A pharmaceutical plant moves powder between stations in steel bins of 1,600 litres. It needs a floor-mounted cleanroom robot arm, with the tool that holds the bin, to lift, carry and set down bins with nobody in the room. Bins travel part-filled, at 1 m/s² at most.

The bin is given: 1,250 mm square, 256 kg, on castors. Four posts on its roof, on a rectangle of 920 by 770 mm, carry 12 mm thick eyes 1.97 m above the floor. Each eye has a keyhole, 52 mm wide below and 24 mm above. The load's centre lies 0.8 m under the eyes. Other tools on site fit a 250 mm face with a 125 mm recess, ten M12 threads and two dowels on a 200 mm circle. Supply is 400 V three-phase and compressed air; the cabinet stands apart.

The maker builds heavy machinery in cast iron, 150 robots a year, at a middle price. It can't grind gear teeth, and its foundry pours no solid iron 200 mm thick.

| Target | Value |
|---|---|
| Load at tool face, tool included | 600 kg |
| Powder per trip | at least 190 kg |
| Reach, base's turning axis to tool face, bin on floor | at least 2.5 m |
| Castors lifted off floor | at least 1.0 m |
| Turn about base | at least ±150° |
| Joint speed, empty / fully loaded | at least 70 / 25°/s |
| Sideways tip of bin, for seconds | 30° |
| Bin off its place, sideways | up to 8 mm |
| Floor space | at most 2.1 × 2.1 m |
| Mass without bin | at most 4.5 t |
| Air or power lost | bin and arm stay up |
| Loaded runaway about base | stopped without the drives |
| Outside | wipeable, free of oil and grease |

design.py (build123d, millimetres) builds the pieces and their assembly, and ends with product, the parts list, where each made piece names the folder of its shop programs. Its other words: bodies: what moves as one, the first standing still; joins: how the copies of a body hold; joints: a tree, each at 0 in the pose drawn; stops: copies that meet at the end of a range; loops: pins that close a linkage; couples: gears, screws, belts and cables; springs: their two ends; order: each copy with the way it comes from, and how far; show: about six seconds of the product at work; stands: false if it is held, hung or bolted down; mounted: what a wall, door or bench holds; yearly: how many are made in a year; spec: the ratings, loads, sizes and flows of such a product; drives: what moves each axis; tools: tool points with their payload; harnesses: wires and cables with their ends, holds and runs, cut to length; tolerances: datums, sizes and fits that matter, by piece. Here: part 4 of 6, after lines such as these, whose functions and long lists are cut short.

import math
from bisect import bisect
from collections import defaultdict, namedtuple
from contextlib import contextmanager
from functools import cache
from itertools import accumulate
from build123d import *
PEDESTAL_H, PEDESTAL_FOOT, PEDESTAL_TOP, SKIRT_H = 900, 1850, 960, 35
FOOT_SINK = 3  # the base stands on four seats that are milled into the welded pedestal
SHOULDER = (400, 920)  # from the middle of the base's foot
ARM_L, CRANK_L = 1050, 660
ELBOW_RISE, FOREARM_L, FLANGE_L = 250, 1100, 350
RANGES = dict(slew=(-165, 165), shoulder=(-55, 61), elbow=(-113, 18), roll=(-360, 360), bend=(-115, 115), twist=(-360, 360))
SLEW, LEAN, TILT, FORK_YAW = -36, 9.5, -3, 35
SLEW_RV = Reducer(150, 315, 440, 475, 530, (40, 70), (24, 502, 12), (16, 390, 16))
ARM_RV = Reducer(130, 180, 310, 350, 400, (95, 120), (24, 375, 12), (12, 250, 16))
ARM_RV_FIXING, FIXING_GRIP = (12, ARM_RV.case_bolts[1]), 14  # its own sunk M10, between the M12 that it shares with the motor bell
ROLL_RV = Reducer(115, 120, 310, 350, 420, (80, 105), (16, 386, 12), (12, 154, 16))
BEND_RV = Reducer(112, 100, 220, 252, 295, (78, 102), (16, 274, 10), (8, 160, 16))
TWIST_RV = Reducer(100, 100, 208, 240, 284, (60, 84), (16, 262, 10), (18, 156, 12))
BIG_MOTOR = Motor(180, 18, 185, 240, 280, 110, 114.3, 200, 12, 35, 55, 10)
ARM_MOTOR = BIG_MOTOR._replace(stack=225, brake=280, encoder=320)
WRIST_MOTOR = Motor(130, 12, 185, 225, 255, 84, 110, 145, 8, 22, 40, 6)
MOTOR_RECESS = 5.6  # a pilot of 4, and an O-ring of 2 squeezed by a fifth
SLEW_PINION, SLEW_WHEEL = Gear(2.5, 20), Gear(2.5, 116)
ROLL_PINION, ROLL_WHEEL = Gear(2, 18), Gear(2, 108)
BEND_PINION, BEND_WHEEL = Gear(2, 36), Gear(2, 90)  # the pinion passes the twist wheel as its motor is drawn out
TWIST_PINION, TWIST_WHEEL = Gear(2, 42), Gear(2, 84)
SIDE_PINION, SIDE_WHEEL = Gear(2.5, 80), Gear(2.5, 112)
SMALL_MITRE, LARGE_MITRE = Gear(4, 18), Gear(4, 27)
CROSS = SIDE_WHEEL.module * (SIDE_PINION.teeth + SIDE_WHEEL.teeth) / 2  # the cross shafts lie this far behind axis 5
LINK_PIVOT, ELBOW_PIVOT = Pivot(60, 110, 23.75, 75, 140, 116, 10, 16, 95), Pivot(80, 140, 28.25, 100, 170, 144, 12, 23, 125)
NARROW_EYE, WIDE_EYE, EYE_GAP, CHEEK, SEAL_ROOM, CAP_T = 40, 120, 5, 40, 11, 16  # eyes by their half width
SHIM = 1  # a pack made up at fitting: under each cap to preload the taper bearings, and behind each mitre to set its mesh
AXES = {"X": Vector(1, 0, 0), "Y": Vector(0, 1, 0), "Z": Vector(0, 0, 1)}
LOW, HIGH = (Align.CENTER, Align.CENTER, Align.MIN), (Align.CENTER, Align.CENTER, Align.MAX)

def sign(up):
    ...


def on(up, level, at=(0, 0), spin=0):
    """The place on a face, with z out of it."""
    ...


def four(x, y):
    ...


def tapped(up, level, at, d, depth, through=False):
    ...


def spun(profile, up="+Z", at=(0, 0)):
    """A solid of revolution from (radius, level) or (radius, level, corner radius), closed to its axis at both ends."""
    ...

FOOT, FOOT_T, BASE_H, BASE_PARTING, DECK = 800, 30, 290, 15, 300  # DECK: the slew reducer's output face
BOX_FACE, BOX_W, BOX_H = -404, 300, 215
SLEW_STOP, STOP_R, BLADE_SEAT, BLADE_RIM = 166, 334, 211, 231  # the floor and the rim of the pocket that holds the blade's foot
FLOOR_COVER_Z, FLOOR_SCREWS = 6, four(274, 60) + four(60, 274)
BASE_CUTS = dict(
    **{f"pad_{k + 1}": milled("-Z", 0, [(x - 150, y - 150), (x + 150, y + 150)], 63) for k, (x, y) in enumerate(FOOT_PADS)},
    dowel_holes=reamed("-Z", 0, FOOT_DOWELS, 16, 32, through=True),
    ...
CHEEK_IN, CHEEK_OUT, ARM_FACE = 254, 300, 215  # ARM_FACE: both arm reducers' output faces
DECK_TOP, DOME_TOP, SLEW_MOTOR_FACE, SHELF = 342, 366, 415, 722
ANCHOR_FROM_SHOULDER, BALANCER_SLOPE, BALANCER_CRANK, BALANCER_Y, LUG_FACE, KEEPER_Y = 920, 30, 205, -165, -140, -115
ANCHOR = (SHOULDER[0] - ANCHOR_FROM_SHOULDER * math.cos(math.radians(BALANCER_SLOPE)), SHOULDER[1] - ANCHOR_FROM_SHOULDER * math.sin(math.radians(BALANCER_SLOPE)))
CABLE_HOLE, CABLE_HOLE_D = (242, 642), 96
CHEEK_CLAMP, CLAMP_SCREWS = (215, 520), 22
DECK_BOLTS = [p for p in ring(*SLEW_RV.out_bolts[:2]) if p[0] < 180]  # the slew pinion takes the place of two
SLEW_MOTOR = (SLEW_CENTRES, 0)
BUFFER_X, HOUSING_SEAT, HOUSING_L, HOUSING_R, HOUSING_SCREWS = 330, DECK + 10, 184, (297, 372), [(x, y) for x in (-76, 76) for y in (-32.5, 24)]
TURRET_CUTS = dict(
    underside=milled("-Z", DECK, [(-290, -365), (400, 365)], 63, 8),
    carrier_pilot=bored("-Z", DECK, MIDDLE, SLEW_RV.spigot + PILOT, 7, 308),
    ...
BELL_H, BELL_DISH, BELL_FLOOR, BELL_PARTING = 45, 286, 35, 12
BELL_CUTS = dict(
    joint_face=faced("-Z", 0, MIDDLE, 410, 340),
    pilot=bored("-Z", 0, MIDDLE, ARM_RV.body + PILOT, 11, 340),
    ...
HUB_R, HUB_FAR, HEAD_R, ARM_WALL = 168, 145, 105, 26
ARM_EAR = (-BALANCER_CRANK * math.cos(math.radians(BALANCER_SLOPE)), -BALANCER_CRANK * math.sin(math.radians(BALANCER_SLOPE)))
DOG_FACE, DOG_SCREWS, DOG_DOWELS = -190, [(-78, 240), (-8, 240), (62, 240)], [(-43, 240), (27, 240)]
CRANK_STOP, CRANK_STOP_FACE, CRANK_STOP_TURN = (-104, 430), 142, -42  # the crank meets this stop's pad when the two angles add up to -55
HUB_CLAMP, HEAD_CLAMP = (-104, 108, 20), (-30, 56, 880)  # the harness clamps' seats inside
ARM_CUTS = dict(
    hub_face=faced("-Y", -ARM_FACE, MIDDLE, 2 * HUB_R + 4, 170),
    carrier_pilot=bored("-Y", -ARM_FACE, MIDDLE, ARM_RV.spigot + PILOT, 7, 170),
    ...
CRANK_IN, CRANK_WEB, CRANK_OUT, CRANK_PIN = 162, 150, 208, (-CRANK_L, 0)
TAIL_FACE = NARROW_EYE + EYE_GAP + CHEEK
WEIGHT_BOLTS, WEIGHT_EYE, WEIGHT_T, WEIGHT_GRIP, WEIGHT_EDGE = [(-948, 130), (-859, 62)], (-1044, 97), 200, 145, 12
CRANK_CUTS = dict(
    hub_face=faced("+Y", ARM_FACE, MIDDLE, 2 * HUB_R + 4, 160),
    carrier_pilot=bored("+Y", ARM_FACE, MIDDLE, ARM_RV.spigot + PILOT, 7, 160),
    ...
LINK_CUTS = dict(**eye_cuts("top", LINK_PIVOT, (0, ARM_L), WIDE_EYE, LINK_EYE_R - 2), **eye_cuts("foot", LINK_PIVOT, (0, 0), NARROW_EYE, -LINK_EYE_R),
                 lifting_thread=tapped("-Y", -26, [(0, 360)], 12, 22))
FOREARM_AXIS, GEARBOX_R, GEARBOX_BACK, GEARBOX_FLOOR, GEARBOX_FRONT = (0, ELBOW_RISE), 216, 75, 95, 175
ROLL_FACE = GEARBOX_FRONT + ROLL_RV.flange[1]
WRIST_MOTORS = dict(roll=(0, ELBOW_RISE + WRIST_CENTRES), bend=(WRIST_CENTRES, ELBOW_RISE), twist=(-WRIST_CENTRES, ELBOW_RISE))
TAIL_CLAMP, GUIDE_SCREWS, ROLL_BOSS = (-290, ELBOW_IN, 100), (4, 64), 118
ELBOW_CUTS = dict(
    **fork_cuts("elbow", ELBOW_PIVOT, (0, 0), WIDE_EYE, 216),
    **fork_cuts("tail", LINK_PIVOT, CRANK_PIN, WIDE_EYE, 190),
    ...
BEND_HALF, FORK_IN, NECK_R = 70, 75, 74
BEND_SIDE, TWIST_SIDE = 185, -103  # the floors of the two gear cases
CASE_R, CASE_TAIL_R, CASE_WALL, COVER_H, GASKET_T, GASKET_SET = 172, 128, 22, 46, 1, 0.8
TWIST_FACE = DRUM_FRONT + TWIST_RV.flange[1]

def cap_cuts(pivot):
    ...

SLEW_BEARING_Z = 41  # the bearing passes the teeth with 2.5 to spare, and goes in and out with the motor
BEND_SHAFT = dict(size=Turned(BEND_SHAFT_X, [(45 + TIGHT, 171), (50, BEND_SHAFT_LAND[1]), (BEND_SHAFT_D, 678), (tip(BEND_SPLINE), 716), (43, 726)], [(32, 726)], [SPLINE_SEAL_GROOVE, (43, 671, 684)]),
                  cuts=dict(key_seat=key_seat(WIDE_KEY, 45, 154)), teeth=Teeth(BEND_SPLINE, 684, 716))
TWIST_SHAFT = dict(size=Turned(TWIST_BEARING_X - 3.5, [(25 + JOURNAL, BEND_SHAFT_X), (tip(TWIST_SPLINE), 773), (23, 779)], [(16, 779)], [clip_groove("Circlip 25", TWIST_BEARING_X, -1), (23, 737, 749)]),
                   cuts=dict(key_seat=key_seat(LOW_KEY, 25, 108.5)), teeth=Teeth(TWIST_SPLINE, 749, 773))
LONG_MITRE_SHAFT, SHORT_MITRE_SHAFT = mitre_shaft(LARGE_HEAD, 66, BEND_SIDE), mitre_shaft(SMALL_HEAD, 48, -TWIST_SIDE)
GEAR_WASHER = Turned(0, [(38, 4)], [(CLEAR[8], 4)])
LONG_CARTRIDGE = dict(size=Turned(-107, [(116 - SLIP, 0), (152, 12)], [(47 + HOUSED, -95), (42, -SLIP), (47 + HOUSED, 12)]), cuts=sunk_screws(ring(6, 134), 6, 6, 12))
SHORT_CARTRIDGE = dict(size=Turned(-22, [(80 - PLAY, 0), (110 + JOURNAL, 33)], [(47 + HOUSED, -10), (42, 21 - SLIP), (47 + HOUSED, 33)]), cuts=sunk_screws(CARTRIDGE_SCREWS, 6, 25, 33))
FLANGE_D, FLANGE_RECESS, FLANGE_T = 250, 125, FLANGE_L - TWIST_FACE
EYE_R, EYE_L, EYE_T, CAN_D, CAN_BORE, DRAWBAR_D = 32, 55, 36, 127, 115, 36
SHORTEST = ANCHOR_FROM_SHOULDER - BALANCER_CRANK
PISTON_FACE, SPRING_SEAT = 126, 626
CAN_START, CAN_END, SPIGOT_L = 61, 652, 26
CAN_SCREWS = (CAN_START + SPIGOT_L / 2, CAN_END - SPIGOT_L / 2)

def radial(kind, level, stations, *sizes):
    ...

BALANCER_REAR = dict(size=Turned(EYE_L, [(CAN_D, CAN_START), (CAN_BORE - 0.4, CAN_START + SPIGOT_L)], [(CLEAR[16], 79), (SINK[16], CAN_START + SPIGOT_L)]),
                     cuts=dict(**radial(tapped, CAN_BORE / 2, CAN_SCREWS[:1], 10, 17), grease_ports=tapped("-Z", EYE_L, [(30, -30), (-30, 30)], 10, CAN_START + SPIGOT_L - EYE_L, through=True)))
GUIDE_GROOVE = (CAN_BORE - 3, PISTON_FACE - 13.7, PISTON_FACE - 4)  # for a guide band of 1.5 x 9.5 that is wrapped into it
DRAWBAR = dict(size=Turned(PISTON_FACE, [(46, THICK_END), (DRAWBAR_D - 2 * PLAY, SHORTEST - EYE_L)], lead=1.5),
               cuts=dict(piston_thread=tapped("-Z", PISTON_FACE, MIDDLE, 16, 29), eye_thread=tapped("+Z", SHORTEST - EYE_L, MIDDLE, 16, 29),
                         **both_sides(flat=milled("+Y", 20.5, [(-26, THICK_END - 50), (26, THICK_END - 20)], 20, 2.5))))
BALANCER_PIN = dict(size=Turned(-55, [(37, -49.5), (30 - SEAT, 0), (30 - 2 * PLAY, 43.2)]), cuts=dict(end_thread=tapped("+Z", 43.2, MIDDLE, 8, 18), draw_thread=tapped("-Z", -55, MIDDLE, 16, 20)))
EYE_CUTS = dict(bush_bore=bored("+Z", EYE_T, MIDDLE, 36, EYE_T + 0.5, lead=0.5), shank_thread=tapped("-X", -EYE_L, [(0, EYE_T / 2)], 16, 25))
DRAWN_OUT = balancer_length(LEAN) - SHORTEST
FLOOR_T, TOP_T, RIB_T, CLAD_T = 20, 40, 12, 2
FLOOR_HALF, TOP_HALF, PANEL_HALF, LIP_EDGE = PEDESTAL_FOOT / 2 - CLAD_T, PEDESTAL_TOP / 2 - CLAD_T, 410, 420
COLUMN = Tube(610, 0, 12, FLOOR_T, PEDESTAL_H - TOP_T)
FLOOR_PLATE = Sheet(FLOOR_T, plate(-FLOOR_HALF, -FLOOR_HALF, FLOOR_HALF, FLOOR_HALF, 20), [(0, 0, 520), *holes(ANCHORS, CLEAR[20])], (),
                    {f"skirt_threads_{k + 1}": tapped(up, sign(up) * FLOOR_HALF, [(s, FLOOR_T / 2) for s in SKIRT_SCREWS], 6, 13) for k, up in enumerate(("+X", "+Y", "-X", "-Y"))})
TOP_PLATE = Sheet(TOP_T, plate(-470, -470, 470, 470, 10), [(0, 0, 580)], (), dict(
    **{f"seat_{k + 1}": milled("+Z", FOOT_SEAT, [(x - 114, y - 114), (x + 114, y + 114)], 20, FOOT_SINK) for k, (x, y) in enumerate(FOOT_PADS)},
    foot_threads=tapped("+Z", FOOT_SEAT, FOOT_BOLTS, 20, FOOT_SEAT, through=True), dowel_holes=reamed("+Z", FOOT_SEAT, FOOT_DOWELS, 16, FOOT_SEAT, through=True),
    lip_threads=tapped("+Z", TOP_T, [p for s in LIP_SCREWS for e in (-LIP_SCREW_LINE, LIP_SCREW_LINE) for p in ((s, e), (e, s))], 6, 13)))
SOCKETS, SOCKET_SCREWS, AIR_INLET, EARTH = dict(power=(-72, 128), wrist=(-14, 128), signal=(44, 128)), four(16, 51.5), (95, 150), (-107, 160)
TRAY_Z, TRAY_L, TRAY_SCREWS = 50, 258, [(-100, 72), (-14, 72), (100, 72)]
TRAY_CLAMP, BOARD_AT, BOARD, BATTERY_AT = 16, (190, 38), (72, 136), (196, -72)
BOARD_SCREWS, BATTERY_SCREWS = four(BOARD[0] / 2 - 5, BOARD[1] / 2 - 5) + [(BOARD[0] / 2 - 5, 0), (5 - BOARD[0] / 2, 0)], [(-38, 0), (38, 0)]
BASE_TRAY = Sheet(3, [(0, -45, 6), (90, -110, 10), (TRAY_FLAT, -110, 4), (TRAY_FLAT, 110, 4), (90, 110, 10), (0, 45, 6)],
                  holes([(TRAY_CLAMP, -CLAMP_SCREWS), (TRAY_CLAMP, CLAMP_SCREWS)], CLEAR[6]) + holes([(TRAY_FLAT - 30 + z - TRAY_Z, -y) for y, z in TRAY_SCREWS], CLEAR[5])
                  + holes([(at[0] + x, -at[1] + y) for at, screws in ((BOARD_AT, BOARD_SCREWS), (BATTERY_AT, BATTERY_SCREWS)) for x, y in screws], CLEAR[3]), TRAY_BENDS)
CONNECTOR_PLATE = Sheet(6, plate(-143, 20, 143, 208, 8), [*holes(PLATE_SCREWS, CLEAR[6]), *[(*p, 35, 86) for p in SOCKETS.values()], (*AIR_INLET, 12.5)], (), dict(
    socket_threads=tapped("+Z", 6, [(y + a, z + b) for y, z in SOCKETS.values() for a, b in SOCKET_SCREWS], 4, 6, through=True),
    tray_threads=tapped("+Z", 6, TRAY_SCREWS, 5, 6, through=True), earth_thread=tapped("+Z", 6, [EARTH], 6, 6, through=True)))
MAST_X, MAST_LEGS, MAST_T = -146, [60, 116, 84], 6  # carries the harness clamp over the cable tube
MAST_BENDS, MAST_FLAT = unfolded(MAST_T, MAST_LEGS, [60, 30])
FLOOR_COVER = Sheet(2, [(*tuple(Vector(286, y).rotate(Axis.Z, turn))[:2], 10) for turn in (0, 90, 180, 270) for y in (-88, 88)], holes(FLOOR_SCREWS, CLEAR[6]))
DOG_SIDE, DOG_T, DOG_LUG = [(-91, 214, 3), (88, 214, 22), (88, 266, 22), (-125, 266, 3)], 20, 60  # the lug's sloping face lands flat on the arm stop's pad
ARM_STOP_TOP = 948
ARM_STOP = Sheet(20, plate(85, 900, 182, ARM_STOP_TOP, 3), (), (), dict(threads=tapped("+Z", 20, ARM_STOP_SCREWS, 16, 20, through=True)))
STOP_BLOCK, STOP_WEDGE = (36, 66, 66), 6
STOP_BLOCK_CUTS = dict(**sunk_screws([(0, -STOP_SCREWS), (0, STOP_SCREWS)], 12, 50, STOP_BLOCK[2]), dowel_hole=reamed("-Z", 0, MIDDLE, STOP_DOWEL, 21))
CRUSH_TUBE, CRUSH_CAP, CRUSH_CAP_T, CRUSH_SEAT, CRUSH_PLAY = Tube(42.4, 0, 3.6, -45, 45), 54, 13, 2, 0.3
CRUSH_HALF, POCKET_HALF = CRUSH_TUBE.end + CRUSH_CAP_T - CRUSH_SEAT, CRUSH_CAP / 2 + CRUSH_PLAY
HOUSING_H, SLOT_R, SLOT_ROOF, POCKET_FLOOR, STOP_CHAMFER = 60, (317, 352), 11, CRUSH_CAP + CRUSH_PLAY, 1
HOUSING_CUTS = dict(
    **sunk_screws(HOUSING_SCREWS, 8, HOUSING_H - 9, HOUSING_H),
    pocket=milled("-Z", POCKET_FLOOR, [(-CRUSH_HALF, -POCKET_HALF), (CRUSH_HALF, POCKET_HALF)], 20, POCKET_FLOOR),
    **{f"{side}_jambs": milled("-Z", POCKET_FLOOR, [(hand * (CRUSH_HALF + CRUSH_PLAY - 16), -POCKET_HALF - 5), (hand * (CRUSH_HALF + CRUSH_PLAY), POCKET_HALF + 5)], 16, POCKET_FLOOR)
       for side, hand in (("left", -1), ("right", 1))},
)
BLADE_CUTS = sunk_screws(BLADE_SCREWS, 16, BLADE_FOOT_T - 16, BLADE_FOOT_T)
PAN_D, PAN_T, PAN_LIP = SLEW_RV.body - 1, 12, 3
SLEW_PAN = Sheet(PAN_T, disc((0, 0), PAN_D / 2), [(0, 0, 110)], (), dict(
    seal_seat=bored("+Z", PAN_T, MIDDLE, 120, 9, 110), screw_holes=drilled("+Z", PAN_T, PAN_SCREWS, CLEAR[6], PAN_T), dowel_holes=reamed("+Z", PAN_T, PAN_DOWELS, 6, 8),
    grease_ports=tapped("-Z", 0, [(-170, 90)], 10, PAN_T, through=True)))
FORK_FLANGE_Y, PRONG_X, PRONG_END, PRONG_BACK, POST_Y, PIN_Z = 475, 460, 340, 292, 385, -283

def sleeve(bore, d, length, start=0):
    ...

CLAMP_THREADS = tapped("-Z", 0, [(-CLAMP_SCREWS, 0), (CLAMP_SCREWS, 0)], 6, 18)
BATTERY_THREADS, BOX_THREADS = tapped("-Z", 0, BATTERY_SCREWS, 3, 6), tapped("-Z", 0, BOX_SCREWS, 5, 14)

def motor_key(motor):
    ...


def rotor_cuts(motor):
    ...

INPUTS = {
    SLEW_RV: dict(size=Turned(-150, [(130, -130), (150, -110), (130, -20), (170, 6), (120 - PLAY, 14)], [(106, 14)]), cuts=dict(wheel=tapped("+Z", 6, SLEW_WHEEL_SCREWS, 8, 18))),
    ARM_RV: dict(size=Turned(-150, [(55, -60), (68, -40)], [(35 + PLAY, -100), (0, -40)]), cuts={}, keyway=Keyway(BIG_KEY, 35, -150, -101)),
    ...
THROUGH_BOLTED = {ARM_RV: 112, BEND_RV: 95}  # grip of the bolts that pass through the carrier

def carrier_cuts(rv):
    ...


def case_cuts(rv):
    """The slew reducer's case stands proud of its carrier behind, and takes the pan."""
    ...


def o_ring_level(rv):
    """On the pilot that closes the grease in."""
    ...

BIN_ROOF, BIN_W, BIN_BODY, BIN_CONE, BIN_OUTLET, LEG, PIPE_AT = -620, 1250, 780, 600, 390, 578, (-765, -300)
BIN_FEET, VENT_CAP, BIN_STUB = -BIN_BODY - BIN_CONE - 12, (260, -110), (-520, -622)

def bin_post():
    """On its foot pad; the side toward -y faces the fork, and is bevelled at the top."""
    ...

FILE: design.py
def make_bin():
    with BuildPart() as tank:
        for wall, mode in ((0, Mode.ADD), (3, Mode.SUBTRACT)):
            with BuildSketch(Plane.XY.offset(-BIN_BODY)):
                RectangleRounded(BIN_W - 2 * wall, BIN_W - 2 * wall, 36 - wall)
            body = extrude(amount=BIN_BODY - wall, mode=Mode.PRIVATE).solid()
            add(body.fillet(24 - wall, body.faces().sort_by(Axis.Z)[-1].edges()), mode=mode)
            for depth, w, r in ((0, BIN_W, 36), (BIN_CONE, BIN_OUTLET, BIN_OUTLET / 2 - 4), (BIN_CONE + 58, BIN_OUTLET, BIN_OUTLET / 2 - 4)):
                with BuildSketch(Plane.XY.offset(-BIN_BODY - depth + wall * (depth > BIN_CONE))):
                    RectangleRounded(w - 2 * wall, w - 2 * wall, r - wall)
            loft(ruled=True, mode=mode)
        # the seam between body and cone, and the outlet's rolled rim
        for z, w, r in ((-BIN_BODY + 1, BIN_W, 36), (-BIN_BODY - BIN_CONE - 54, BIN_OUTLET, BIN_OUTLET / 2 - 4)):
            with BuildSketch(Plane.XY.offset(z)):
                RectangleRounded(w + 6, w + 6, r + 3)
                RectangleRounded(w - 2, w - 2, r - 1, mode=Mode.SUBTRACT)
            extrude(amount=10)
        Cylinder(230, 40, align=LOW)
        add(spun([(45, -2), (45, 180), (200, 180), (200, 290, 30)], at=VENT_CAP))
        add(spun([(43, -9), (43, 182), (198, 182), (198, 288, 28), (10, 288), (10, 295)], at=VENT_CAP), mode=Mode.SUBTRACT)
        for x, y in four(PRONG_X, POST_Y):
            add(Rot(0, 0, 45) * Pos(x, y, 0) * Rot(0, 0, 180 * (y < 0)) * bin_post())
        add(spun([(16, BIN_W / 2 - 1), (16, BIN_W / 2 + 40), (8, BIN_W / 2 + 44), (8, BIN_W / 2 + 70)], "+X", BIN_STUB))
        with Locations(*[(x, y, BIN_FEET) for x, y in four(LEG, LEG)]):
            Cylinder(35, BIN_CONE + 10, align=LOW)
            Box(170, 150, 12, align=LOW)
        with Locations(*[(x, y, BIN_FEET + 12) for x, y in four(LEG, LEG)]):
            Cylinder(32, BIN_CONE - 120, align=LOW, mode=Mode.SUBTRACT)
        for z in (-946, -1178):
            with Locations(*[Rot(0, 0, turn) * Location((0, LEG, z), (0, 90, 0)) for turn in (0, 90, 180, 270)]):
                Cylinder(13, 2 * LEG - 65)
        for x, y in four(LEG, LEG):
            with BuildSketch(Plane((x, y, BIN_FEET), (-x, 0, 0), (0, x, 0))):
                Polygon((33, 0), (200, 0), (200, 12), (33, 175), align=None)
            extrude(amount=4, both=True)
        # the vent pipe, in three screwed clamps on stays, with a lug and a web
        x, y = PIPE_AT
        with BuildLine() as pipe:
            FilletPolyline((x, y, -1180), (x, y, 188), (-500, y, 160), (-300, 20, 145), (-150, 130, 20), radius=130)
        with BuildSketch(Plane((x, y, -1180))):
            Circle(60)
            Circle(58, mode=Mode.SUBTRACT)
        sweep()
        add(sleeve(118, 230, 10).moved(Pos(x, y, -1185)))
        add(Plane(pipe.wire() @ 0.965, z_dir=pipe.wire() % 0.965) * sleeve(118, 150, 20))  # its clamp at the lid
        for z in (-90, -585, -946):
            add(sleeve(118, 150, 14).moved(Pos(x, y, z - 7)))
            with Locations((x + 70, y, z)):
                Box(-x - 70 - (LEG if z < -BIN_BODY else BIN_W / 2 - 1), 30, 10, align=(Align.MIN, Align.CENTER, Align.CENTER))
            add(spun([(5, 72 - x), (5, 86 - x), (11, 86 - x), (11, 96 - x)], "-X", (y, z)))
        with BuildSketch(Plane.XZ.offset(-y)):
            for top, bottom in ((-220, -264), (-666, -862)):
                with Locations((x + 59, bottom)):
                    Rectangle(-x - 58 - BIN_W / 2, top - bottom, align=Align.MIN)
        extrude(amount=3, both=True)
    return tank.part


def make_castor_fork():
    with BuildPart() as fork:
        with BuildSketch(Plane.XZ):
            Polygon((-72, -152), (-34, -152), (42, -20), (-60, -20), align=None)
        extrude(amount=32, both=True)
        with Locations((0, 0, -26)):
            Box(300, 54, 200, align=HIGH, mode=Mode.SUBTRACT)
        Cylinder(43, 20, align=HIGH)
        Box(140, 110, 5, align=HIGH)
        with BuildSketch(Plane.XY.offset(-5)):
            with Locations(*four(52.5, 40)):
                RegularPolygon(8.5, 6, major_radius=False)
        extrude(amount=-7)
        with Locations(Location((-50, 0, -136), (90, 0, 0))):
            Cylinder(10, 76)
    return fork.part


def make_castor_wheel():
    with BuildPart() as wheel:
        add(spun([(30, -26), (34, -14), (74, -14), (78, -24), (100, -24, 10), (100, 24, 10), (78, 24), (74, 14), (34, 14), (30, 26)]))
        Cylinder(10, 60, mode=Mode.SUBTRACT)
    return wheel.part


# ---------------------------------------------------------------- the links' places, as drawn
def xyz(place, offset=(0, 0, 0)):
    return list((place * Pos(offset)).position)


def way(place, offset=(0, 0, 1)):
    return list((place * Pos(offset)).position - place.position)


def up(level):
    return Pos(0, 0, level)


def level_wrist(tilt, yaw):
    """Roll, bend and twist that hold the fork level."""
    aim = way(Rot(0, tilt, 0) * Rot(0, 0, yaw), (0, -1, 0))
    roll, bend = math.degrees(math.atan2(-aim[1], aim[2])), -math.degrees(math.acos(aim[0]))
    hand = Rot(0, -tilt, 0) * Rot(roll, 0, 0) * Rot(0, bend, 0)
    return roll, bend, math.degrees(math.atan2(-way(hand, (0, 1, 0))[2], way(hand)[2]))


FLIP = Rot(180, 0, 0)
FLOOR = Rot(0, 0, -SLEW)
TURRET = up(PEDESTAL_H - FOOT_SINK)
BASE = FLOOR * TURRET
HUB = TURRET * Pos(SHOULDER[0], 0, SHOULDER[1])
ARM, CRANK = HUB * Rot(0, LEAN, 0), HUB * Rot(0, -TILT, 0)
LINK = CRANK * Pos(-CRANK_L, 0, 0) * Rot(0, LEAN + TILT, 0)
ELBOW = ARM * up(ARM_L) * Rot(0, -LEAN - TILT, 0)
ROLL, BEND, TWIST = level_wrist(TILT, FORK_YAW)
FOREARM = ELBOW * up(ELBOW_RISE) * Rot(ROLL, 0, 0)
WRIST = FOREARM * Pos(FOREARM_L, 0, 0)
HAND = WRIST * Rot(0, BEND, 0)
TOOL = Pos(xyz(HAND, (FLANGE_L + FORK_FLANGE_Y, 0, 0))) * Rot(0, 0, FORK_YAW)
BIN = TOOL * up(BIN_ROOF) * Rot(0, 0, -45)
POSE = dict(slew=SLEW, shoulder=LEAN, elbow=TILT, roll=ROLL, bend=BEND, twist=TWIST)
RATIOS = dict(slew=39, shoulder=279, elbow=279, roll=43, bend=73, twist=75)  # of the reducers alone

# ---------------------------------------------------------------- fitting; a travel is along the z of the place, from where the piece comes
PLACES, BODIES, BENCHES = defaultdict(list), defaultdict(list), [[]]
JOINS, JOINTS, COUPLES, LOOPS, MOTORS = [], [], [], [], {}
BEARINGS = {6005: (25, 47, 12), 6805: (25, 37, 7), 6808: (40, 52, 7), 6908: (40, 62, 12), 6913: (65, 90, 13), 6822: (110, 140, 16), 6024: (120, 180, 28), 6907: (35, 55, 10), 6912: (60, 85, 13)}
MOTOR_NAMES = {BIG_MOTOR: "Main motor", ARM_MOTOR: "Arm motor", WRIST_MOTOR: "Wrist motor"}
REDUCERS = {SLEW_RV: "Slew reducer", ARM_RV: "Arm reducer", ROLL_RV: "Roll reducer", BEND_RV: "Bend reducer", TWIST_RV: "Twist reducer"}
TAPERS = {LINK_PIVOT: 30212, ELBOW_PIVOT: 30216}


def coming(name):
    return f"{name}-{len(PLACES[name]) + 1}"


def copy(name, body, place):
    BODIES[body].append(coming(name))
    PLACES[name].append(place)
    return BODIES[body][-1]


def step(copies, place, travel, **more):
    """A travel that is a list gives several moves, from the piece's seat outward."""
    moves = {"path": [way(place, move) for move in travel]} if isinstance(travel, list) else {"from": way(place, (0, 0, math.copysign(1, travel))), "travel": abs(travel)}
    BENCHES[-1].append({"put": copies, **(moves if BENCHES[-1] else {}), **more})


def put(name, body, place, travel=100, **joins):
    label = copy(name, body, place)
    step([label], place, travel)
    JOINS.extend([label, other, how] for how, others in joins.items() for other in others)
    return label


def put_all(name, body, places, travel):
    step([copy(name, body, place) for place in places], places[0], travel)


@contextmanager
def bench(name, place, travel, **more):
    """What is put meanwhile is built aside, and then fitted as one."""
    BENCHES.append([])
    yield
    BENCHES[0].append({"group": name, "steps": BENCHES.pop()})
    step(["@" + name], place, travel, **more)


def seats(place, cut, above=0):
    return [place * on(cut.up, cut.level, p) * up(above) for p in cut.at]


def screws(body, place, cut, grip, length, kind="Screw"):
    """One screw in each of a cut's threads."""
    put_all(f"{kind} M{cut.d}x{length}", body, seats(place, cut, grip), length + 5 - min(grip, 0))


def hinge(name, carrier, place, moves=None, **more):
    JOINTS.append({"name": name, "type": "hinge", "on": carrier, "moves": moves or name, "at": xyz(place), "axis": way(place), **more})


def main_axis(name, carrier, moves, place, **others):
    """While one axis runs, the brakes hold the others."""
    hinge(name, carrier, place, moves, range=[end - POSE[name] for end in RANGES[name]], after={axis: others.get(axis, 0) for axis in POSE if axis != name})


def meshed(name, carrier, place, gear, driver, driver_place, driver_gear, between):
    """Turns a gear into mesh with its driver, and gives it its hinge and couple."""
    there = driver_place.inverse() * place
    contact = Vector(way(there)) + AXES["Z"] if abs(way(there)[2]) < 0.5 else there.position / 2
    seen = (there.inverse() * Pos(contact)).position
    sense = math.copysign(1, AXES["Z"].cross(contact).dot(Vector(way(there, AXES["Z"].cross(seen)))))
    ratio = sense * driver_gear.teeth / gear.teeth
    hinge(name, carrier, place)
    COUPLES.append({"follows": name, "drive": driver, "ratio": ratio, "between": between})
    return place * Rot(0, 0, math.degrees(math.atan2(seen.Y, seen.X) - ratio * math.atan2(contact.Y, contact.X)) - 180 / gear.teeth)


def key(body, shaft, size, seat):
    return put(f"Key {size.w}x{size.h}x{size.length}", body, shaft * on("+X", seat.level, (0, (seat.at[0][1] + seat.at[1][1]) / 2)), 20)


def splined(first, second, shaft):
    LOOPS.append({"between": [first, second], "at": xyz(shaft, (12, 0, 0)), "axis": way(shaft)})


def bearing(code, place, travel, inner_body, shaft, outer_body, bonded_in=None):
    """The inner ring is pressed on its shaft. The outer ring slides, or is set in retaining compound."""
    rings = [copy(f"Bearing {code} inner", inner_body, place), copy(f"Bearing {code} outer", outer_body, place)]
    step(rings, place, travel)
    JOINS.extend([[rings[0], shaft, "press"]] + [[rings[1], bonded_in, "glue"]] * bool(bonded_in))


def reducer(axis, rv, fixed, case, moving, carrier, spindle, spindle_on):
    """The unit with its O-ring; its input lies as its case does."""
    name = REDUCERS[rv]
    parts = [copy(f"{name} case", fixed, case), copy(f"{name} carrier", moving, carrier), copy(f"{name} input", spindle, case)]
    step(parts, case, 200)
    put(f"{name} O-ring", fixed, case * up(o_ring_level(rv)), 150 if rv is BEND_RV else -150)
    sense = Vector(way(case)).dot(Vector(next(j["axis"] for j in JOINTS if j["name"] == axis)))
    hinge(spindle, spindle_on, case * up(-rv.length / 2))
    COUPLES.append({"follows": spindle, "drive": axis, "ratio": round(sense) * RATIOS[axis], "between": [parts[2], parts[1]], "unit": True})


@contextmanager
def motor(axis, size, body, housing, seat, rotor):
    """Seal, then the motor with its key and whatever else goes on its shaft beforehand."""
    name = MOTOR_NAMES[size]
    if size is ARM_MOTOR:
        put("Shaft seal 55x72", body, seat * up(16) * FLIP, 40, press=[housing])
    else:
        put("Motor O-ring" if size is WRIST_MOTOR else "Slew motor O-ring", body, seat * up((4 + MOTOR_RECESS) / 2), -40)
    with bench(f"{axis} motor", seat, -130):
        parts = [copy(f"{name} {part}", body, seat) for part in ("stator", "brake", "encoder")] + [copy(f"{name} rotor", f"{axis} rotor", rotor)]
        MOTORS[axis] = dict(size=size, seat=seat, stator=parts[0], encoder=parts[2], rotor=parts[3])
        step(parts, seat, 100)
        key(f"{axis} rotor", rotor, motor_key(size)[0], rotor_cuts(size)["key_seat"])
        yield


def end_washer(body, place, travel=30):
    put("Gear washer", body, place, travel)
    put("Screw M8x20", body, place * up(GEAR_WASHER.outside[0][1]), travel)


def grease_plugs(body, place, cuts):
    for name, cut in cuts.items():
        if name.endswith("grease_ports"):
            put_all("Grease plug", body, seats(place, cut), 20)
        elif name.endswith("grease_threads"):
            screws(body, place, cut, -1, 6, "Set screw")


def stop_dowels(body, host, places):
    for place in places:
        put("Stop dowel", body, place * up(-20), 50, press=[host])


def fixed_stop(body, host, place):
    """The block on its dowel, with a pad on one end."""
    stop_dowels(body, host, [place])
    block = put("Fixed stop", body, place, 40)
    screws(body, place, tapped("+Z", 0, STOP_BLOCK_CUTS["screw_holes"].at, 12, 0), 50, 70)
    put("Stop pad", body, place * Location((0, STOP_BLOCK[1] / 2, 44), STOP_WEDGE) * on("+Y", 0), 20, glue=[block])


def eye_bearings(pivot, link, at, half, eye_body, eye, fork_body):
    for side in ("+Y", "-Y"):
        face = link * on(side, sign(side) * half, at)
        seat = face * up(-SEAL_ROOM - pivot.width)
        if half == WIDE_EYE:
            put(f"Shaft seal {pivot.pin}x{pivot.seal}", eye_body, seat * up(-1) * FLIP, -70, press=[eye])
        JOINS.append([coming(f"Bearing {TAPERS[pivot]} cup"), eye, "press"])
        step([copy(f"Bearing {TAPERS[pivot]} cup", eye_body, seat), copy(f"Bearing {TAPERS[pivot]} cone", fork_body, seat)], seat, 60)
        put(f"Shim {pivot.pin}", fork_body, face * up(-SEAL_ROOM), 30)
        put(f"Shaft seal {pivot.sleeve}x{pivot.bearing}", eye_body, face * up(-10), 30, press=[eye])


def pivot_pin(pivot, pin, cap, body, link, at, half):
    put(pin, body, link * on("-Y", 0, at), 2 * half + 120)
    for side in ("+Y", "-Y"):
        face = link * on(side, sign(side) * (half + EYE_GAP + CHEEK), at)
        put(cap, body, face, 200)
        screws(body, face, tapped("+Z", 0, cap_cuts(pivot)["pin_holes"].at, pivot.screw, 0), 8, 30)
        screws(body, face, tapped("+Z", 0, cap_cuts(pivot)["rim_holes"].at, 8, 0), 8, 20)


def clamp(name, body, place, travel, grip, length, kind="Screw"):
    put(name, body, place, travel)
    screws(body, place, CLAMP_THREADS, grip, length, kind)


def build_pedestal():
    floor = put("Floor plate", "frame", FLOOR)
    column = put("Column", "frame", FLOOR, weld=[floor])
    ribs = [put("Pedestal rib", "frame", FLOOR * Rot(0, 0, 45 * k) * on("-Y", RIB_T / 2), [(100, 100, 0)], weld=[floor, column]) for k in range(8)]
    top = FLOOR * up(COLUMN.end)
    put("Top plate", "frame", top, weld=[column, *ribs])
    for k in range(4):
        for name in ("Middle panel", "Left wing", "Right wing"):
            put(name, "frame", FLOOR * Rot(0, 0, 90 * k) * Pos(LIP_EDGE, 0, PEDESTAL_H), [(600, 0, 100)])
    screws("frame", top, TOP_PLATE.cuts["lip_threads"], CLAD_T, 12, "Button screw")
    for cut in FLOOR_PLATE.cuts.values():
        screws("frame", FLOOR, cut, CLAD_T, 12, "Button screw")
    for name, seat in zip(("Foot dowel", "Diamond dowel"), seats(top, TOP_PLATE.cuts["dowel_holes"], -20)):
        put(name, "frame", seat * Rot(0, 0, 45), 60, press=["Top plate-1"])
    with bench("base", BASE, 100):
        put("Base", "frame", BASE)
        put("Floor cover", "frame", BASE * on("-Z", FLOOR_COVER_Z), 40)
        screws("frame", BASE, BASE_CUTS["floor_threads"], FLOOR_COVER.t, 12, "Button screw")
    put_all("Foot washer", "frame", seats(BASE, BASE_CUTS["bolt_holes"]), 30)
    screws("frame", top, TOP_PLATE.cuts["foot_threads"], FOOT_T + 3, 70)
    put_all("Eye bolt", "frame", [seat * Rot(0, 0, -45) for seat in seats(BASE, BASE_CUTS["eye_threads"])], 40)
    put("Stop blade", "frame", BASE * on("+Z", BLADE_SEAT, (-STOP_R, 0), 90))
    screws("frame", BASE, BASE_CUTS["blade_threads"], BLADE_CUTS["screw_seats"].level, 45)


PANEL = BASE * on("+X", BOX_FACE - CONNECTOR_PLATE.t)
TRAY = BASE * Pos(BOX_FACE + TRAY_L, 0, TRAY_Z) * Rot(0, 0, 180)
BOARD_SEAT = TRAY * Pos(BOARD_AT[0], -BOARD_AT[1], BASE_TRAY.t + 12)


def build_connector_panel():
    with bench("connector panel", PANEL, -300):
        put("Connector plate", "frame", PANEL)
        for name, at in SOCKETS.items():
            put(f"{name.title()} socket", "frame", PANEL * Pos(*at) * FLIP, 40)
        screws("frame", PANEL, CONNECTOR_PLATE.cuts["socket_threads"]._replace(up="-Z", level=0), 4, 8)
        put("Air inlet", "frame", PANEL * Pos(*AIR_INLET) * FLIP, 40)
        put("Inlet nut", "frame", PANEL * Pos(*AIR_INLET, CONNECTOR_PLATE.t), 30)
        put("Base tray", "frame", TRAY, [(-60, 0, 0)])
        screws("frame", PANEL, CONNECTOR_PLATE.cuts["tray_threads"], BASE_TRAY.t, 8)
        put("Earth washer", "frame", PANEL * Pos(*EARTH, CONNECTOR_PLATE.t), 20)
        put("Earth screw", "frame", PANEL * Pos(*EARTH, CONNECTOR_PLATE.t + 1.6), 20)
        put_all("Standoff", "frame", [BOARD_SEAT * Pos(*at, -12) for at in BOARD_SCREWS], 20)
        screws("frame", BOARD_SEAT, tapped("-Z", -12, BOARD_SCREWS, 3, 0), BASE_TRAY.t, 8)
        put("Encoder board", "frame", BOARD_SEAT, 40)
        screws("frame", BOARD_SEAT, tapped("+Z", 0, BOARD_SCREWS, 3, 0), 1.6, 6)
        pack = TRAY * Pos(BATTERY_AT[0], -BATTERY_AT[1], BASE_TRAY.t)
        put("Battery pack", "frame", pack, 40)
        screws("frame", pack, BATTERY_THREADS, BASE_TRAY.t, 8)
        clamp("Trunk clamp", "frame", TRAY * on("+Z", BASE_TRAY.t, (TRAY_CLAMP, 0), 90), 40, BASE_TRAY.t, 12, "Button screw")
    screws("frame", BASE, BASE_CUTS["plate_threads"], CONNECTOR_PLATE.t, 16)


def mast_top():
    """The seat of the clamp on the mast's upright leg."""
    slope = math.radians(MAST_BENDS[0][1])
    x, z = MAST_X + MAST_LEGS[0] + MAST_LEGS[1] * math.cos(slope), DOME_TOP + MAST_LEGS[1] * math.sin(slope) + MAST_LEGS[2] - 18
    return TURRET * on("+X", x, (0, z))

def build_slew():
    face = TURRET * up(DECK)
    case = BASE * up(DECK)
    main_axis("slew", "frame", "turret", face)
    with bench("slew reducer", face, 200):
        reducer("slew", SLEW_RV, "frame", case, "turret", face, "slew input", "turret")
        pan = case * up(-SLEW_RV.length - PAN_LIP - GASKET_SET - PAN_T)
        with bench("slew pan", pan, -60):
            bottom = put("Slew pan", "frame", pan)
            put("Shaft seal 100x120", "frame", pan * on("-Z", PAN_T - 1), -30, press=[bottom])
            for seat in seats(pan, SLEW_PAN.cuts["dowel_holes"], -8):
                put("Pan dowel", "frame", seat, 30, press=[bottom])
            grease_plugs("frame", pan, SLEW_PAN.cuts)
            put("Pan gasket", "frame", pan * up(PAN_T), 30)
        screws("frame", case, case_cuts(SLEW_RV)["pan_threads"], GASKET_SET + PAN_T, 25)
    screws("frame", BASE, BASE_CUTS["reducer_threads"], 30, 50)
    wheel = INPUTS[SLEW_RV]["cuts"]["wheel"]
    put("Slew wheel", "slew input", case * up(wheel.level))
    screws("slew input", case, wheel, 16, 30)
    housing = TURRET * on("-Z", HOUSING_SEAT, (BUFFER_X, 0), -90)
    tube = housing * on("+X", 0, (0, POCKET_FLOOR - CRUSH_CAP / 2))
    with bench("turret", face, 300):
        put("Turret", "turret", TURRET)
        grease_plugs("turret", TURRET, TURRET_CUTS)
        with bench("slew buffer", housing, 40):
            put("Buffer housing", "turret", housing)
            with bench("crush tube", housing, -60):
                put("Slew buffer", "turret", tube)
                for turn in (Location(), FLIP):
                    put("Buffer cap", "turret", tube * turn * up(-CRUSH_HALF), -20)
        screws("turret", TURRET, TURRET_CUTS["housing_threads"], HOUSING_CUTS["screw_seats"].level, 70)
    screws("turret", face, carrier_cuts(SLEW_RV)["threads"]._replace(at=DECK_BOLTS), 40, 65)
    put("Cable tube", "turret", TURRET * up(DOME_TOP), 250)
    put("Tube liner", "turret", TURRET * up(DOME_TOP), 260)
    screws("turret", TURRET, TURRET_CUTS["tube_threads"], 12, 25)
    with bench("mast", face, 300):
        put("Harness mast", "turret", TURRET * Pos(MAST_X, 0, DOME_TOP))
        clamp("Trunk clamp", "turret", mast_top(), 40, MAST_T, 16)
    screws("turret", TURRET, TURRET_CUTS["mast_threads"], MAST_T, 16)
    seat = TURRET * on("-Z", SLEW_MOTOR_FACE, SLEW_MOTOR, 180)
    rotor = meshed("slew rotor", "turret", seat, SLEW_PINION, "slew input", case, SLEW_WHEEL, ["Slew pinion-1", "Slew wheel-1"])
    with motor("slew", BIG_MOTOR, "turret", "Turret-1", seat, rotor):
        with bench("slew pinion", rotor, 100):
            pinion = put("Slew pinion", "slew rotor", rotor)
            bearing(6912, rotor * up(SLEW_BEARING_Z), 80, "slew rotor", pinion, "turret")
        screws("slew rotor", rotor, rotor_cuts(BIG_MOTOR)["end_thread"], 42, 60)
    screws("turret", TURRET, TURRET_CUTS["motor_threads"], BIG_MOTOR.flange, 40)
    for inward in ("+Y", "-Y"):
        clamp("Branch clamp", "turret", TURRET * on(inward, -sign(inward) * CHEEK_IN, CHEEK_CLAMP), [(0, 0, 10), (-500, 0, 0)], CHEEK_OUT - 7 - CHEEK_IN, 55)
        put("Cheek grommet", "turret", TURRET * on(inward, -sign(inward) * (CHEEK_OUT + 8), CABLE_HOLE) * FLIP, 40, press=["Turret-1"])
    put_all("Shoulder buffer", "turret", seats(TURRET, TURRET_CUTS["buffer_threads"]) + seats(TURRET, TURRET_CUTS["crank_buffer_thread"]), 40)
    stop = TURRET * on("-Y", ARM_STOP.t - CHEEK_IN)
    put("Arm stop", "turret", stop, -40)
    screws("turret", stop, ARM_STOP.cuts["threads"], CHEEK_OUT - CHEEK_IN, 65)
    put("Arm pad", "turret", TURRET * Pos(133.5, ARM_STOP.t / 2 - CHEEK_IN, ARM_STOP_TOP), 30, glue=["Arm stop-1"])


def balancer_place():
    anchor, ear = (Vector(xyz(link, (x, BALANCER_Y, z))) for link, (x, z) in ((TURRET, ANCHOR), (ARM, ARM_EAR)))
    return Pos(anchor) * Rot(0, math.degrees(math.atan2(ear.X - anchor.X, ear.Z - anchor.Z)), 0)


BALANCER = balancer_place()


def build_balancer():
    bar = BALANCER * up(DRAWN_OUT)
    rear_eye, front_eye = BALANCER * on("+Y", -EYE_T / 2, spin=90), bar * on("+Y", -EYE_T / 2, (0, SHORTEST), -90)
    hinge("balancer", "turret", BALANCER * on("+Y", 0))
    JOINTS.append({"name": "drawbar", "type": "slide", "on": "balancer", "moves": "drawbar", "at": xyz(BALANCER, (0, 0, SPRING_SEAT)), "axis": way(BALANCER)})
    LOOPS.append({"between": ["drawbar", "lower arm"], "at": xyz(bar, (0, 0, SHORTEST)), "axis": [0, 1, 0]})
    with bench("balancer", BALANCER, [(-115, 0, 0), (0, 0, -420), (0, -300, 0)]):
        put("Drawbar", "drawbar", bar)
        with bench("balancer nose", BALANCER, 80):
            nose = put("Balancer front end", "balancer", BALANCER)
            put("Drawbar bush", "balancer", BALANCER * up(SPRING_SEAT), 40, press=[nose])
            put("Drawbar wiper", "balancer", BALANCER * up(CAN_END - 2), 20, press=[nose])
        put("Drawbar stud", "drawbar", bar * up(SHORTEST - EYE_L + 21), 40)
        put("Balancer eye", "drawbar", front_eye, [(40, 0, 0)])
        put("Inner spring", "balancer", bar * up(PISTON_FACE), -600)
        put("Outer spring", "balancer", bar * up(PISTON_FACE), -600)
        with bench("piston", bar, -40):
            put("Balancer piston", "drawbar", bar)
            BENCHES[-1].append({"put": [copy("Piston guide ring", "drawbar", bar * up(GUIDE_GROOVE[1]))], "in_place": "wound"})
        screws("drawbar", bar, DRAWBAR["cuts"]["piston_thread"], 14, 40)
        put("Balancer can", "balancer", BALANCER, -620)
        with bench("balancer tail", BALANCER, -80):
            put("Balancer rear end", "balancer", BALANCER)
            grease_plugs("balancer", BALANCER, BALANCER_REAR["cuts"])
            put("Balancer eye", "balancer", rear_eye, [(40, 0, 0)])
            screws("balancer", rear_eye, EYE_CUTS["shank_thread"], 24, 45)
        for cut in radial(tapped, CAN_D / 2, CAN_SCREWS, 10, 0).values():
            screws("balancer", BALANCER, cut, 0, 20, "Button screw")
        for k, (body, eye) in enumerate((("drawbar", front_eye), ("balancer", rear_eye))):
            put("Bush 30", body, eye, 50, press=[f"Balancer eye-{k + 1}"])
    for body, link, at, keeper in (("turret", TURRET, ANCHOR, TURRET_CUTS["keeper_thread"]), ("lower arm", ARM, ARM_EAR, ARM_CUTS["keeper_thread"])):
        face = link * on("-Y", LUG_FACE, at)
        put("Eye spacer", body, face, [(-50, 95, 0), (-300, 100, 0)])
        put("Balancer pin", body, face, -340 if body == "turret" else [(0, 0, -205), (-300, 150, 0)])
        screws(body, link, keeper, 17 - keeper.depth, 16, "Set screw")
        end_washer(body, face * up(BALANCER_PIN["cuts"]["end_thread"].level), [(0, 0, 28), (-300, 300, 0)])


def arm_reducer(axis, side, body, link, inward):
    face = on(inward, -sign(inward) * ARM_FACE)
    with bench(f"{axis} reducer", HUB * face, -200):
        reducer(axis, ARM_RV, "turret", HUB * face, body, link * face, f"{axis} rotor", "turret")
    screws("turret", TURRET, TURRET_CUTS[f"{side}_fixing_threads"], FIXING_GRIP, 35)


def arm_motor(axis, side, inward):
    """The bell and the motor, its sockets downward."""
    rotor = HUB * on(inward, -sign(inward) * (ARM_FACE + ARM_RV.flange[1] + BELL_FLOOR))
    bell = rotor * up(BELL_FLOOR) * FLIP
    housing = put("Motor bell", "turret", bell)
    screws("turret", TURRET, TURRET_CUTS[f"{side}_threads"], 63, 85)
    grease_plugs("turret", bell, BELL_CUTS)
    with motor(axis, ARM_MOTOR, "turret", housing, rotor * Rot(0, 0, 180 * (side == "far")), rotor):
        pass
    screws("turret", bell, BELL_CUTS["motor_threads"], BIG_MOTOR.flange, 40)


def build_shoulder():
    main_axis("shoulder", "turret", "lower arm", HUB * on("+Y", -ARM_FACE))
    main_axis("elbow", "turret", "crank", HUB * on("-Y", ARM_FACE), shoulder=48 - LEAN)
    arm_reducer("shoulder", "near", "lower arm", ARM, "+Y")
    with bench("lower arm", HUB, [(0, 38, 0), (150, 0, 600)]):
        arm = put("Lower arm", "lower arm", ARM)
        x, y, z = HUB_CLAMP
        clamp("Arm clamp", "lower arm", ARM * on("-Y", y, (x, z), 90), [(0, 0, 30), (0, 250, 0)], HUB_FAR - y, 50)
        x, y, z = HEAD_CLAMP
        clamp("Arm clamp", "lower arm", ARM * on("-Y", y, (x, z)), [(0, 0, 36), (0, 120, 0), (-200, 0, 0)], 37, 50)
        eye_bearings(ELBOW_PIVOT, ARM, (0, ARM_L), WIDE_EYE, "lower arm", arm, "elbow housing")
        grease_plugs("lower arm", ARM, ARM_CUTS)
        journal = ARM * on("+Y", HUB_FAR)
        put("Hub journal", "lower arm", journal)
        screws("lower arm", ARM, ARM_CUTS["journal_threads"], 33, 50)
        bearing(6024, journal * up(20), 60, "lower arm", "Hub journal-1", "crank")
        stop_dowels("lower arm", arm, seats(ARM, ARM_CUTS["dog_dowel"]))
        put("Arm dog", "lower arm", ARM * on("-Y", DOG_FACE))
        screws("lower arm", ARM, ARM_CUTS["dog_threads"]._replace(at=DOG_SCREWS[1:]), DOG_T, 45)
        screws("lower arm", ARM, ARM_CUTS["dog_threads"]._replace(at=DOG_SCREWS[:1]), DOG_LUG - 16, 65)
    screws("lower arm", ARM, ARM_CUTS["carrier_threads"], THROUGH_BOLTED[ARM_RV], 140)
    arm_motor("shoulder", "near", "+Y")
    put("Crank", "crank", CRANK, [(0, 34, 0), (0, 0, 420), (-900, 0, 0)])
    arm_reducer("elbow", "far", "crank", CRANK, "-Y")
    screws("crank", CRANK, CRANK_CUTS["carrier_threads"], THROUGH_BOLTED[ARM_RV], 140)
    arm_motor("elbow", "far", "-Y")
    fixed_stop("lower arm", arm, ARM * on("+Y", CRANK_STOP_FACE, CRANK_STOP, -CRANK_STOP_TURN))


def build_linkage():
    hinge("elbow pivot", "lower arm", ELBOW * on("-Y", 0), "elbow housing")
    hinge("rear link", "crank", LINK * on("+Y", 0))
    LOOPS.append({"between": ["rear link", "elbow housing"], "at": xyz(LINK, (0, 0, ARM_L)), "axis": [0, 1, 0]})
    with bench("elbow housing", ELBOW, 300):
        put("Elbow housing", "elbow housing", ELBOW)
        grease_plugs("elbow housing", ELBOW, ELBOW_CUTS)
    put_all("Linkage buffer", "elbow housing", seats(ELBOW, ELBOW_CUTS["buffer_threads"]), 40)
    pivot_pin(ELBOW_PIVOT, "Elbow pin", "Elbow cap", "elbow housing", ELBOW, (0, 0), WIDE_EYE)
    x, y, z = TAIL_CLAMP
    clamp("Arm clamp", "elbow housing", ELBOW * on("-Y", y, (x, z), 90), [(0, 0, 20), (200, 0, 0)], CHEEK - 2, 50)
    with bench("rear link", LINK, 1300):
        link = put("Rear link", "rear link", LINK)
        eye_bearings(LINK_PIVOT, LINK, (0, 0), NARROW_EYE, "rear link", link, "crank")
        eye_bearings(LINK_PIVOT, LINK, (0, ARM_L), WIDE_EYE, "rear link", link, "elbow housing")
        grease_plugs("rear link", LINK, LINK_CUTS)
    pivot_pin(LINK_PIVOT, "Crank pin", "Link cap", "crank", CRANK, CRANK_PIN, NARROW_EYE)
    pivot_pin(LINK_PIVOT, "Tail pin", "Link cap", "elbow housing", ELBOW, CRANK_PIN, WIDE_EYE)
    for side, outward in (("near", "-Y"), ("far", "+Y")):
        put(f"{side.title()} counterweight", "crank", CRANK * on(outward, sign(outward) * TAIL_FACE))
        screws("crank", CRANK, CRANK_CUTS[f"{side}_weight_threads"], WEIGHT_GRIP, 180)


GEARBOX = ELBOW * on("+X", 0, FOREARM_AXIS)
CROSSING = WRIST * Pos(-CROSS, 0, 0)
NECK_AXIS = CROSSING * on("-X", 0)
ROLL_CASE, BEND_CASE, TWIST_CASE = GEARBOX * up(ROLL_FACE), WRIST * on("-Y", BEND_HALF), HAND * on("+X", TWIST_FACE)
FLANGE = TOOL * on("-Y", FORK_FLANGE_Y + FLANGE_T)


def wrist_trains():
    """Each wrist train from its reducer back to its motor: the place of every spindle, turned into mesh."""
    at = {"roll input": ROLL_CASE, "bend input": BEND_CASE, "twist input": HAND * on("+X", 0)}

    def gear(name, carrier, place, size, driver, driver_size, *between):
        at[name] = meshed(name, carrier, place, size, driver, at[driver], driver_size, list(between))

    def on_spline(name, carrier, driver, offset, level):
        at[name] = at[driver] * offset
        hinge(name, carrier, at[name] * up(level))
        splined(name, driver, at[name] * up(level))

    seat = {axis: ELBOW * on("+X", GEARBOX_BACK, p, 90 * (axis == "roll")) for axis, p in WRIST_MOTORS.items()}
    gear("roll rotor", "elbow housing", seat["roll"], ROLL_PINION, "roll input", ROLL_WHEEL, "Roll pinion-1", "Roll wheel-1")
    gear("bend cross shaft", "forearm", CROSSING * on("+Y", 0), SIDE_PINION, "bend input", SIDE_WHEEL, "Side pinion-1", "Side wheel-1")
    gear("bend mitre", "forearm", NECK_AXIS, LARGE_MITRE, "bend cross shaft", LARGE_MITRE, "Bend mitre-1", "Long mitre shaft-1")
    on_spline("bend shaft", "elbow housing", "bend mitre", up(FOREARM_L - CROSS) * FLIP, BEND_SHAFT["teeth"].start + 10)
    gear("bend rotor", "elbow housing", seat["bend"], BEND_PINION, "bend shaft", BEND_WHEEL, "Bend pinion-1", "Bend wheel-1")
    gear("trunnion shaft", "bend housing", HAND * on("-Y", 0), SMALL_MITRE, "twist input", SMALL_MITRE, "Short mitre shaft-2", "Twist mitre-2")
    on_spline("twist side wheel", "forearm", "trunnion shaft", up(0), 17 - TWIST_SIDE)
    gear("twist cross shaft", "forearm", CROSSING * on("-Y", 0), SIDE_PINION, "twist side wheel", SIDE_WHEEL, "Side pinion-2", "Side wheel-2")
    gear("twist mitre", "forearm", NECK_AXIS, SMALL_MITRE, "twist cross shaft", SMALL_MITRE, "Twist mitre-1", "Short mitre shaft-1")
    on_spline("twist shaft", "elbow housing", "twist mitre", up(FOREARM_L - CROSS) * FLIP, TWIST_SHAFT["teeth"].start + 10)
    gear("twist rotor", "elbow housing", seat["twist"], TWIST_PINION, "twist shaft", TWIST_WHEEL, "Twist pinion-1", "Twist wheel-1")
    return at, seat


def mitre_shim(form, body, place):
    (_, shoulder), (seat, _), *_ = form["size"].outside
    put(f"Shim {round(seat)}", body, place * up(shoulder), 170)


def mitre_cartridge(length, body, shaft, housing_body, face, grip, screw):
    """A mitre shaft in its two bearings and their cartridge."""
    form, cartridge = (LONG_MITRE_SHAFT, LONG_CARTRIDGE) if length == "Long" else (SHORT_MITRE_SHAFT, SHORT_CARTRIDGE)
    shoulder, depth = form["size"].outside[0][1] + SHIM, cartridge["size"].outside[-1][1] - cartridge["size"].start
    with bench(body, face, 180):
        spindle = put(f"{length} mitre shaft", body, shaft)
        mitre_shim(form, body, shaft)
        bearing(6005, shaft * up(shoulder), 170, body, spindle, housing_body)
        put(f"{length} cartridge", housing_body, face, 170)
        put(f"{length} spacer", body, face, 170)
        bearing(6005, shaft * up(shoulder + depth - 12), 60, body, spindle, housing_body)
    screws(housing_body, face, tapped("+Z", 0, cartridge["cuts"]["screw_holes"].at, 6, 0), grip, screw)
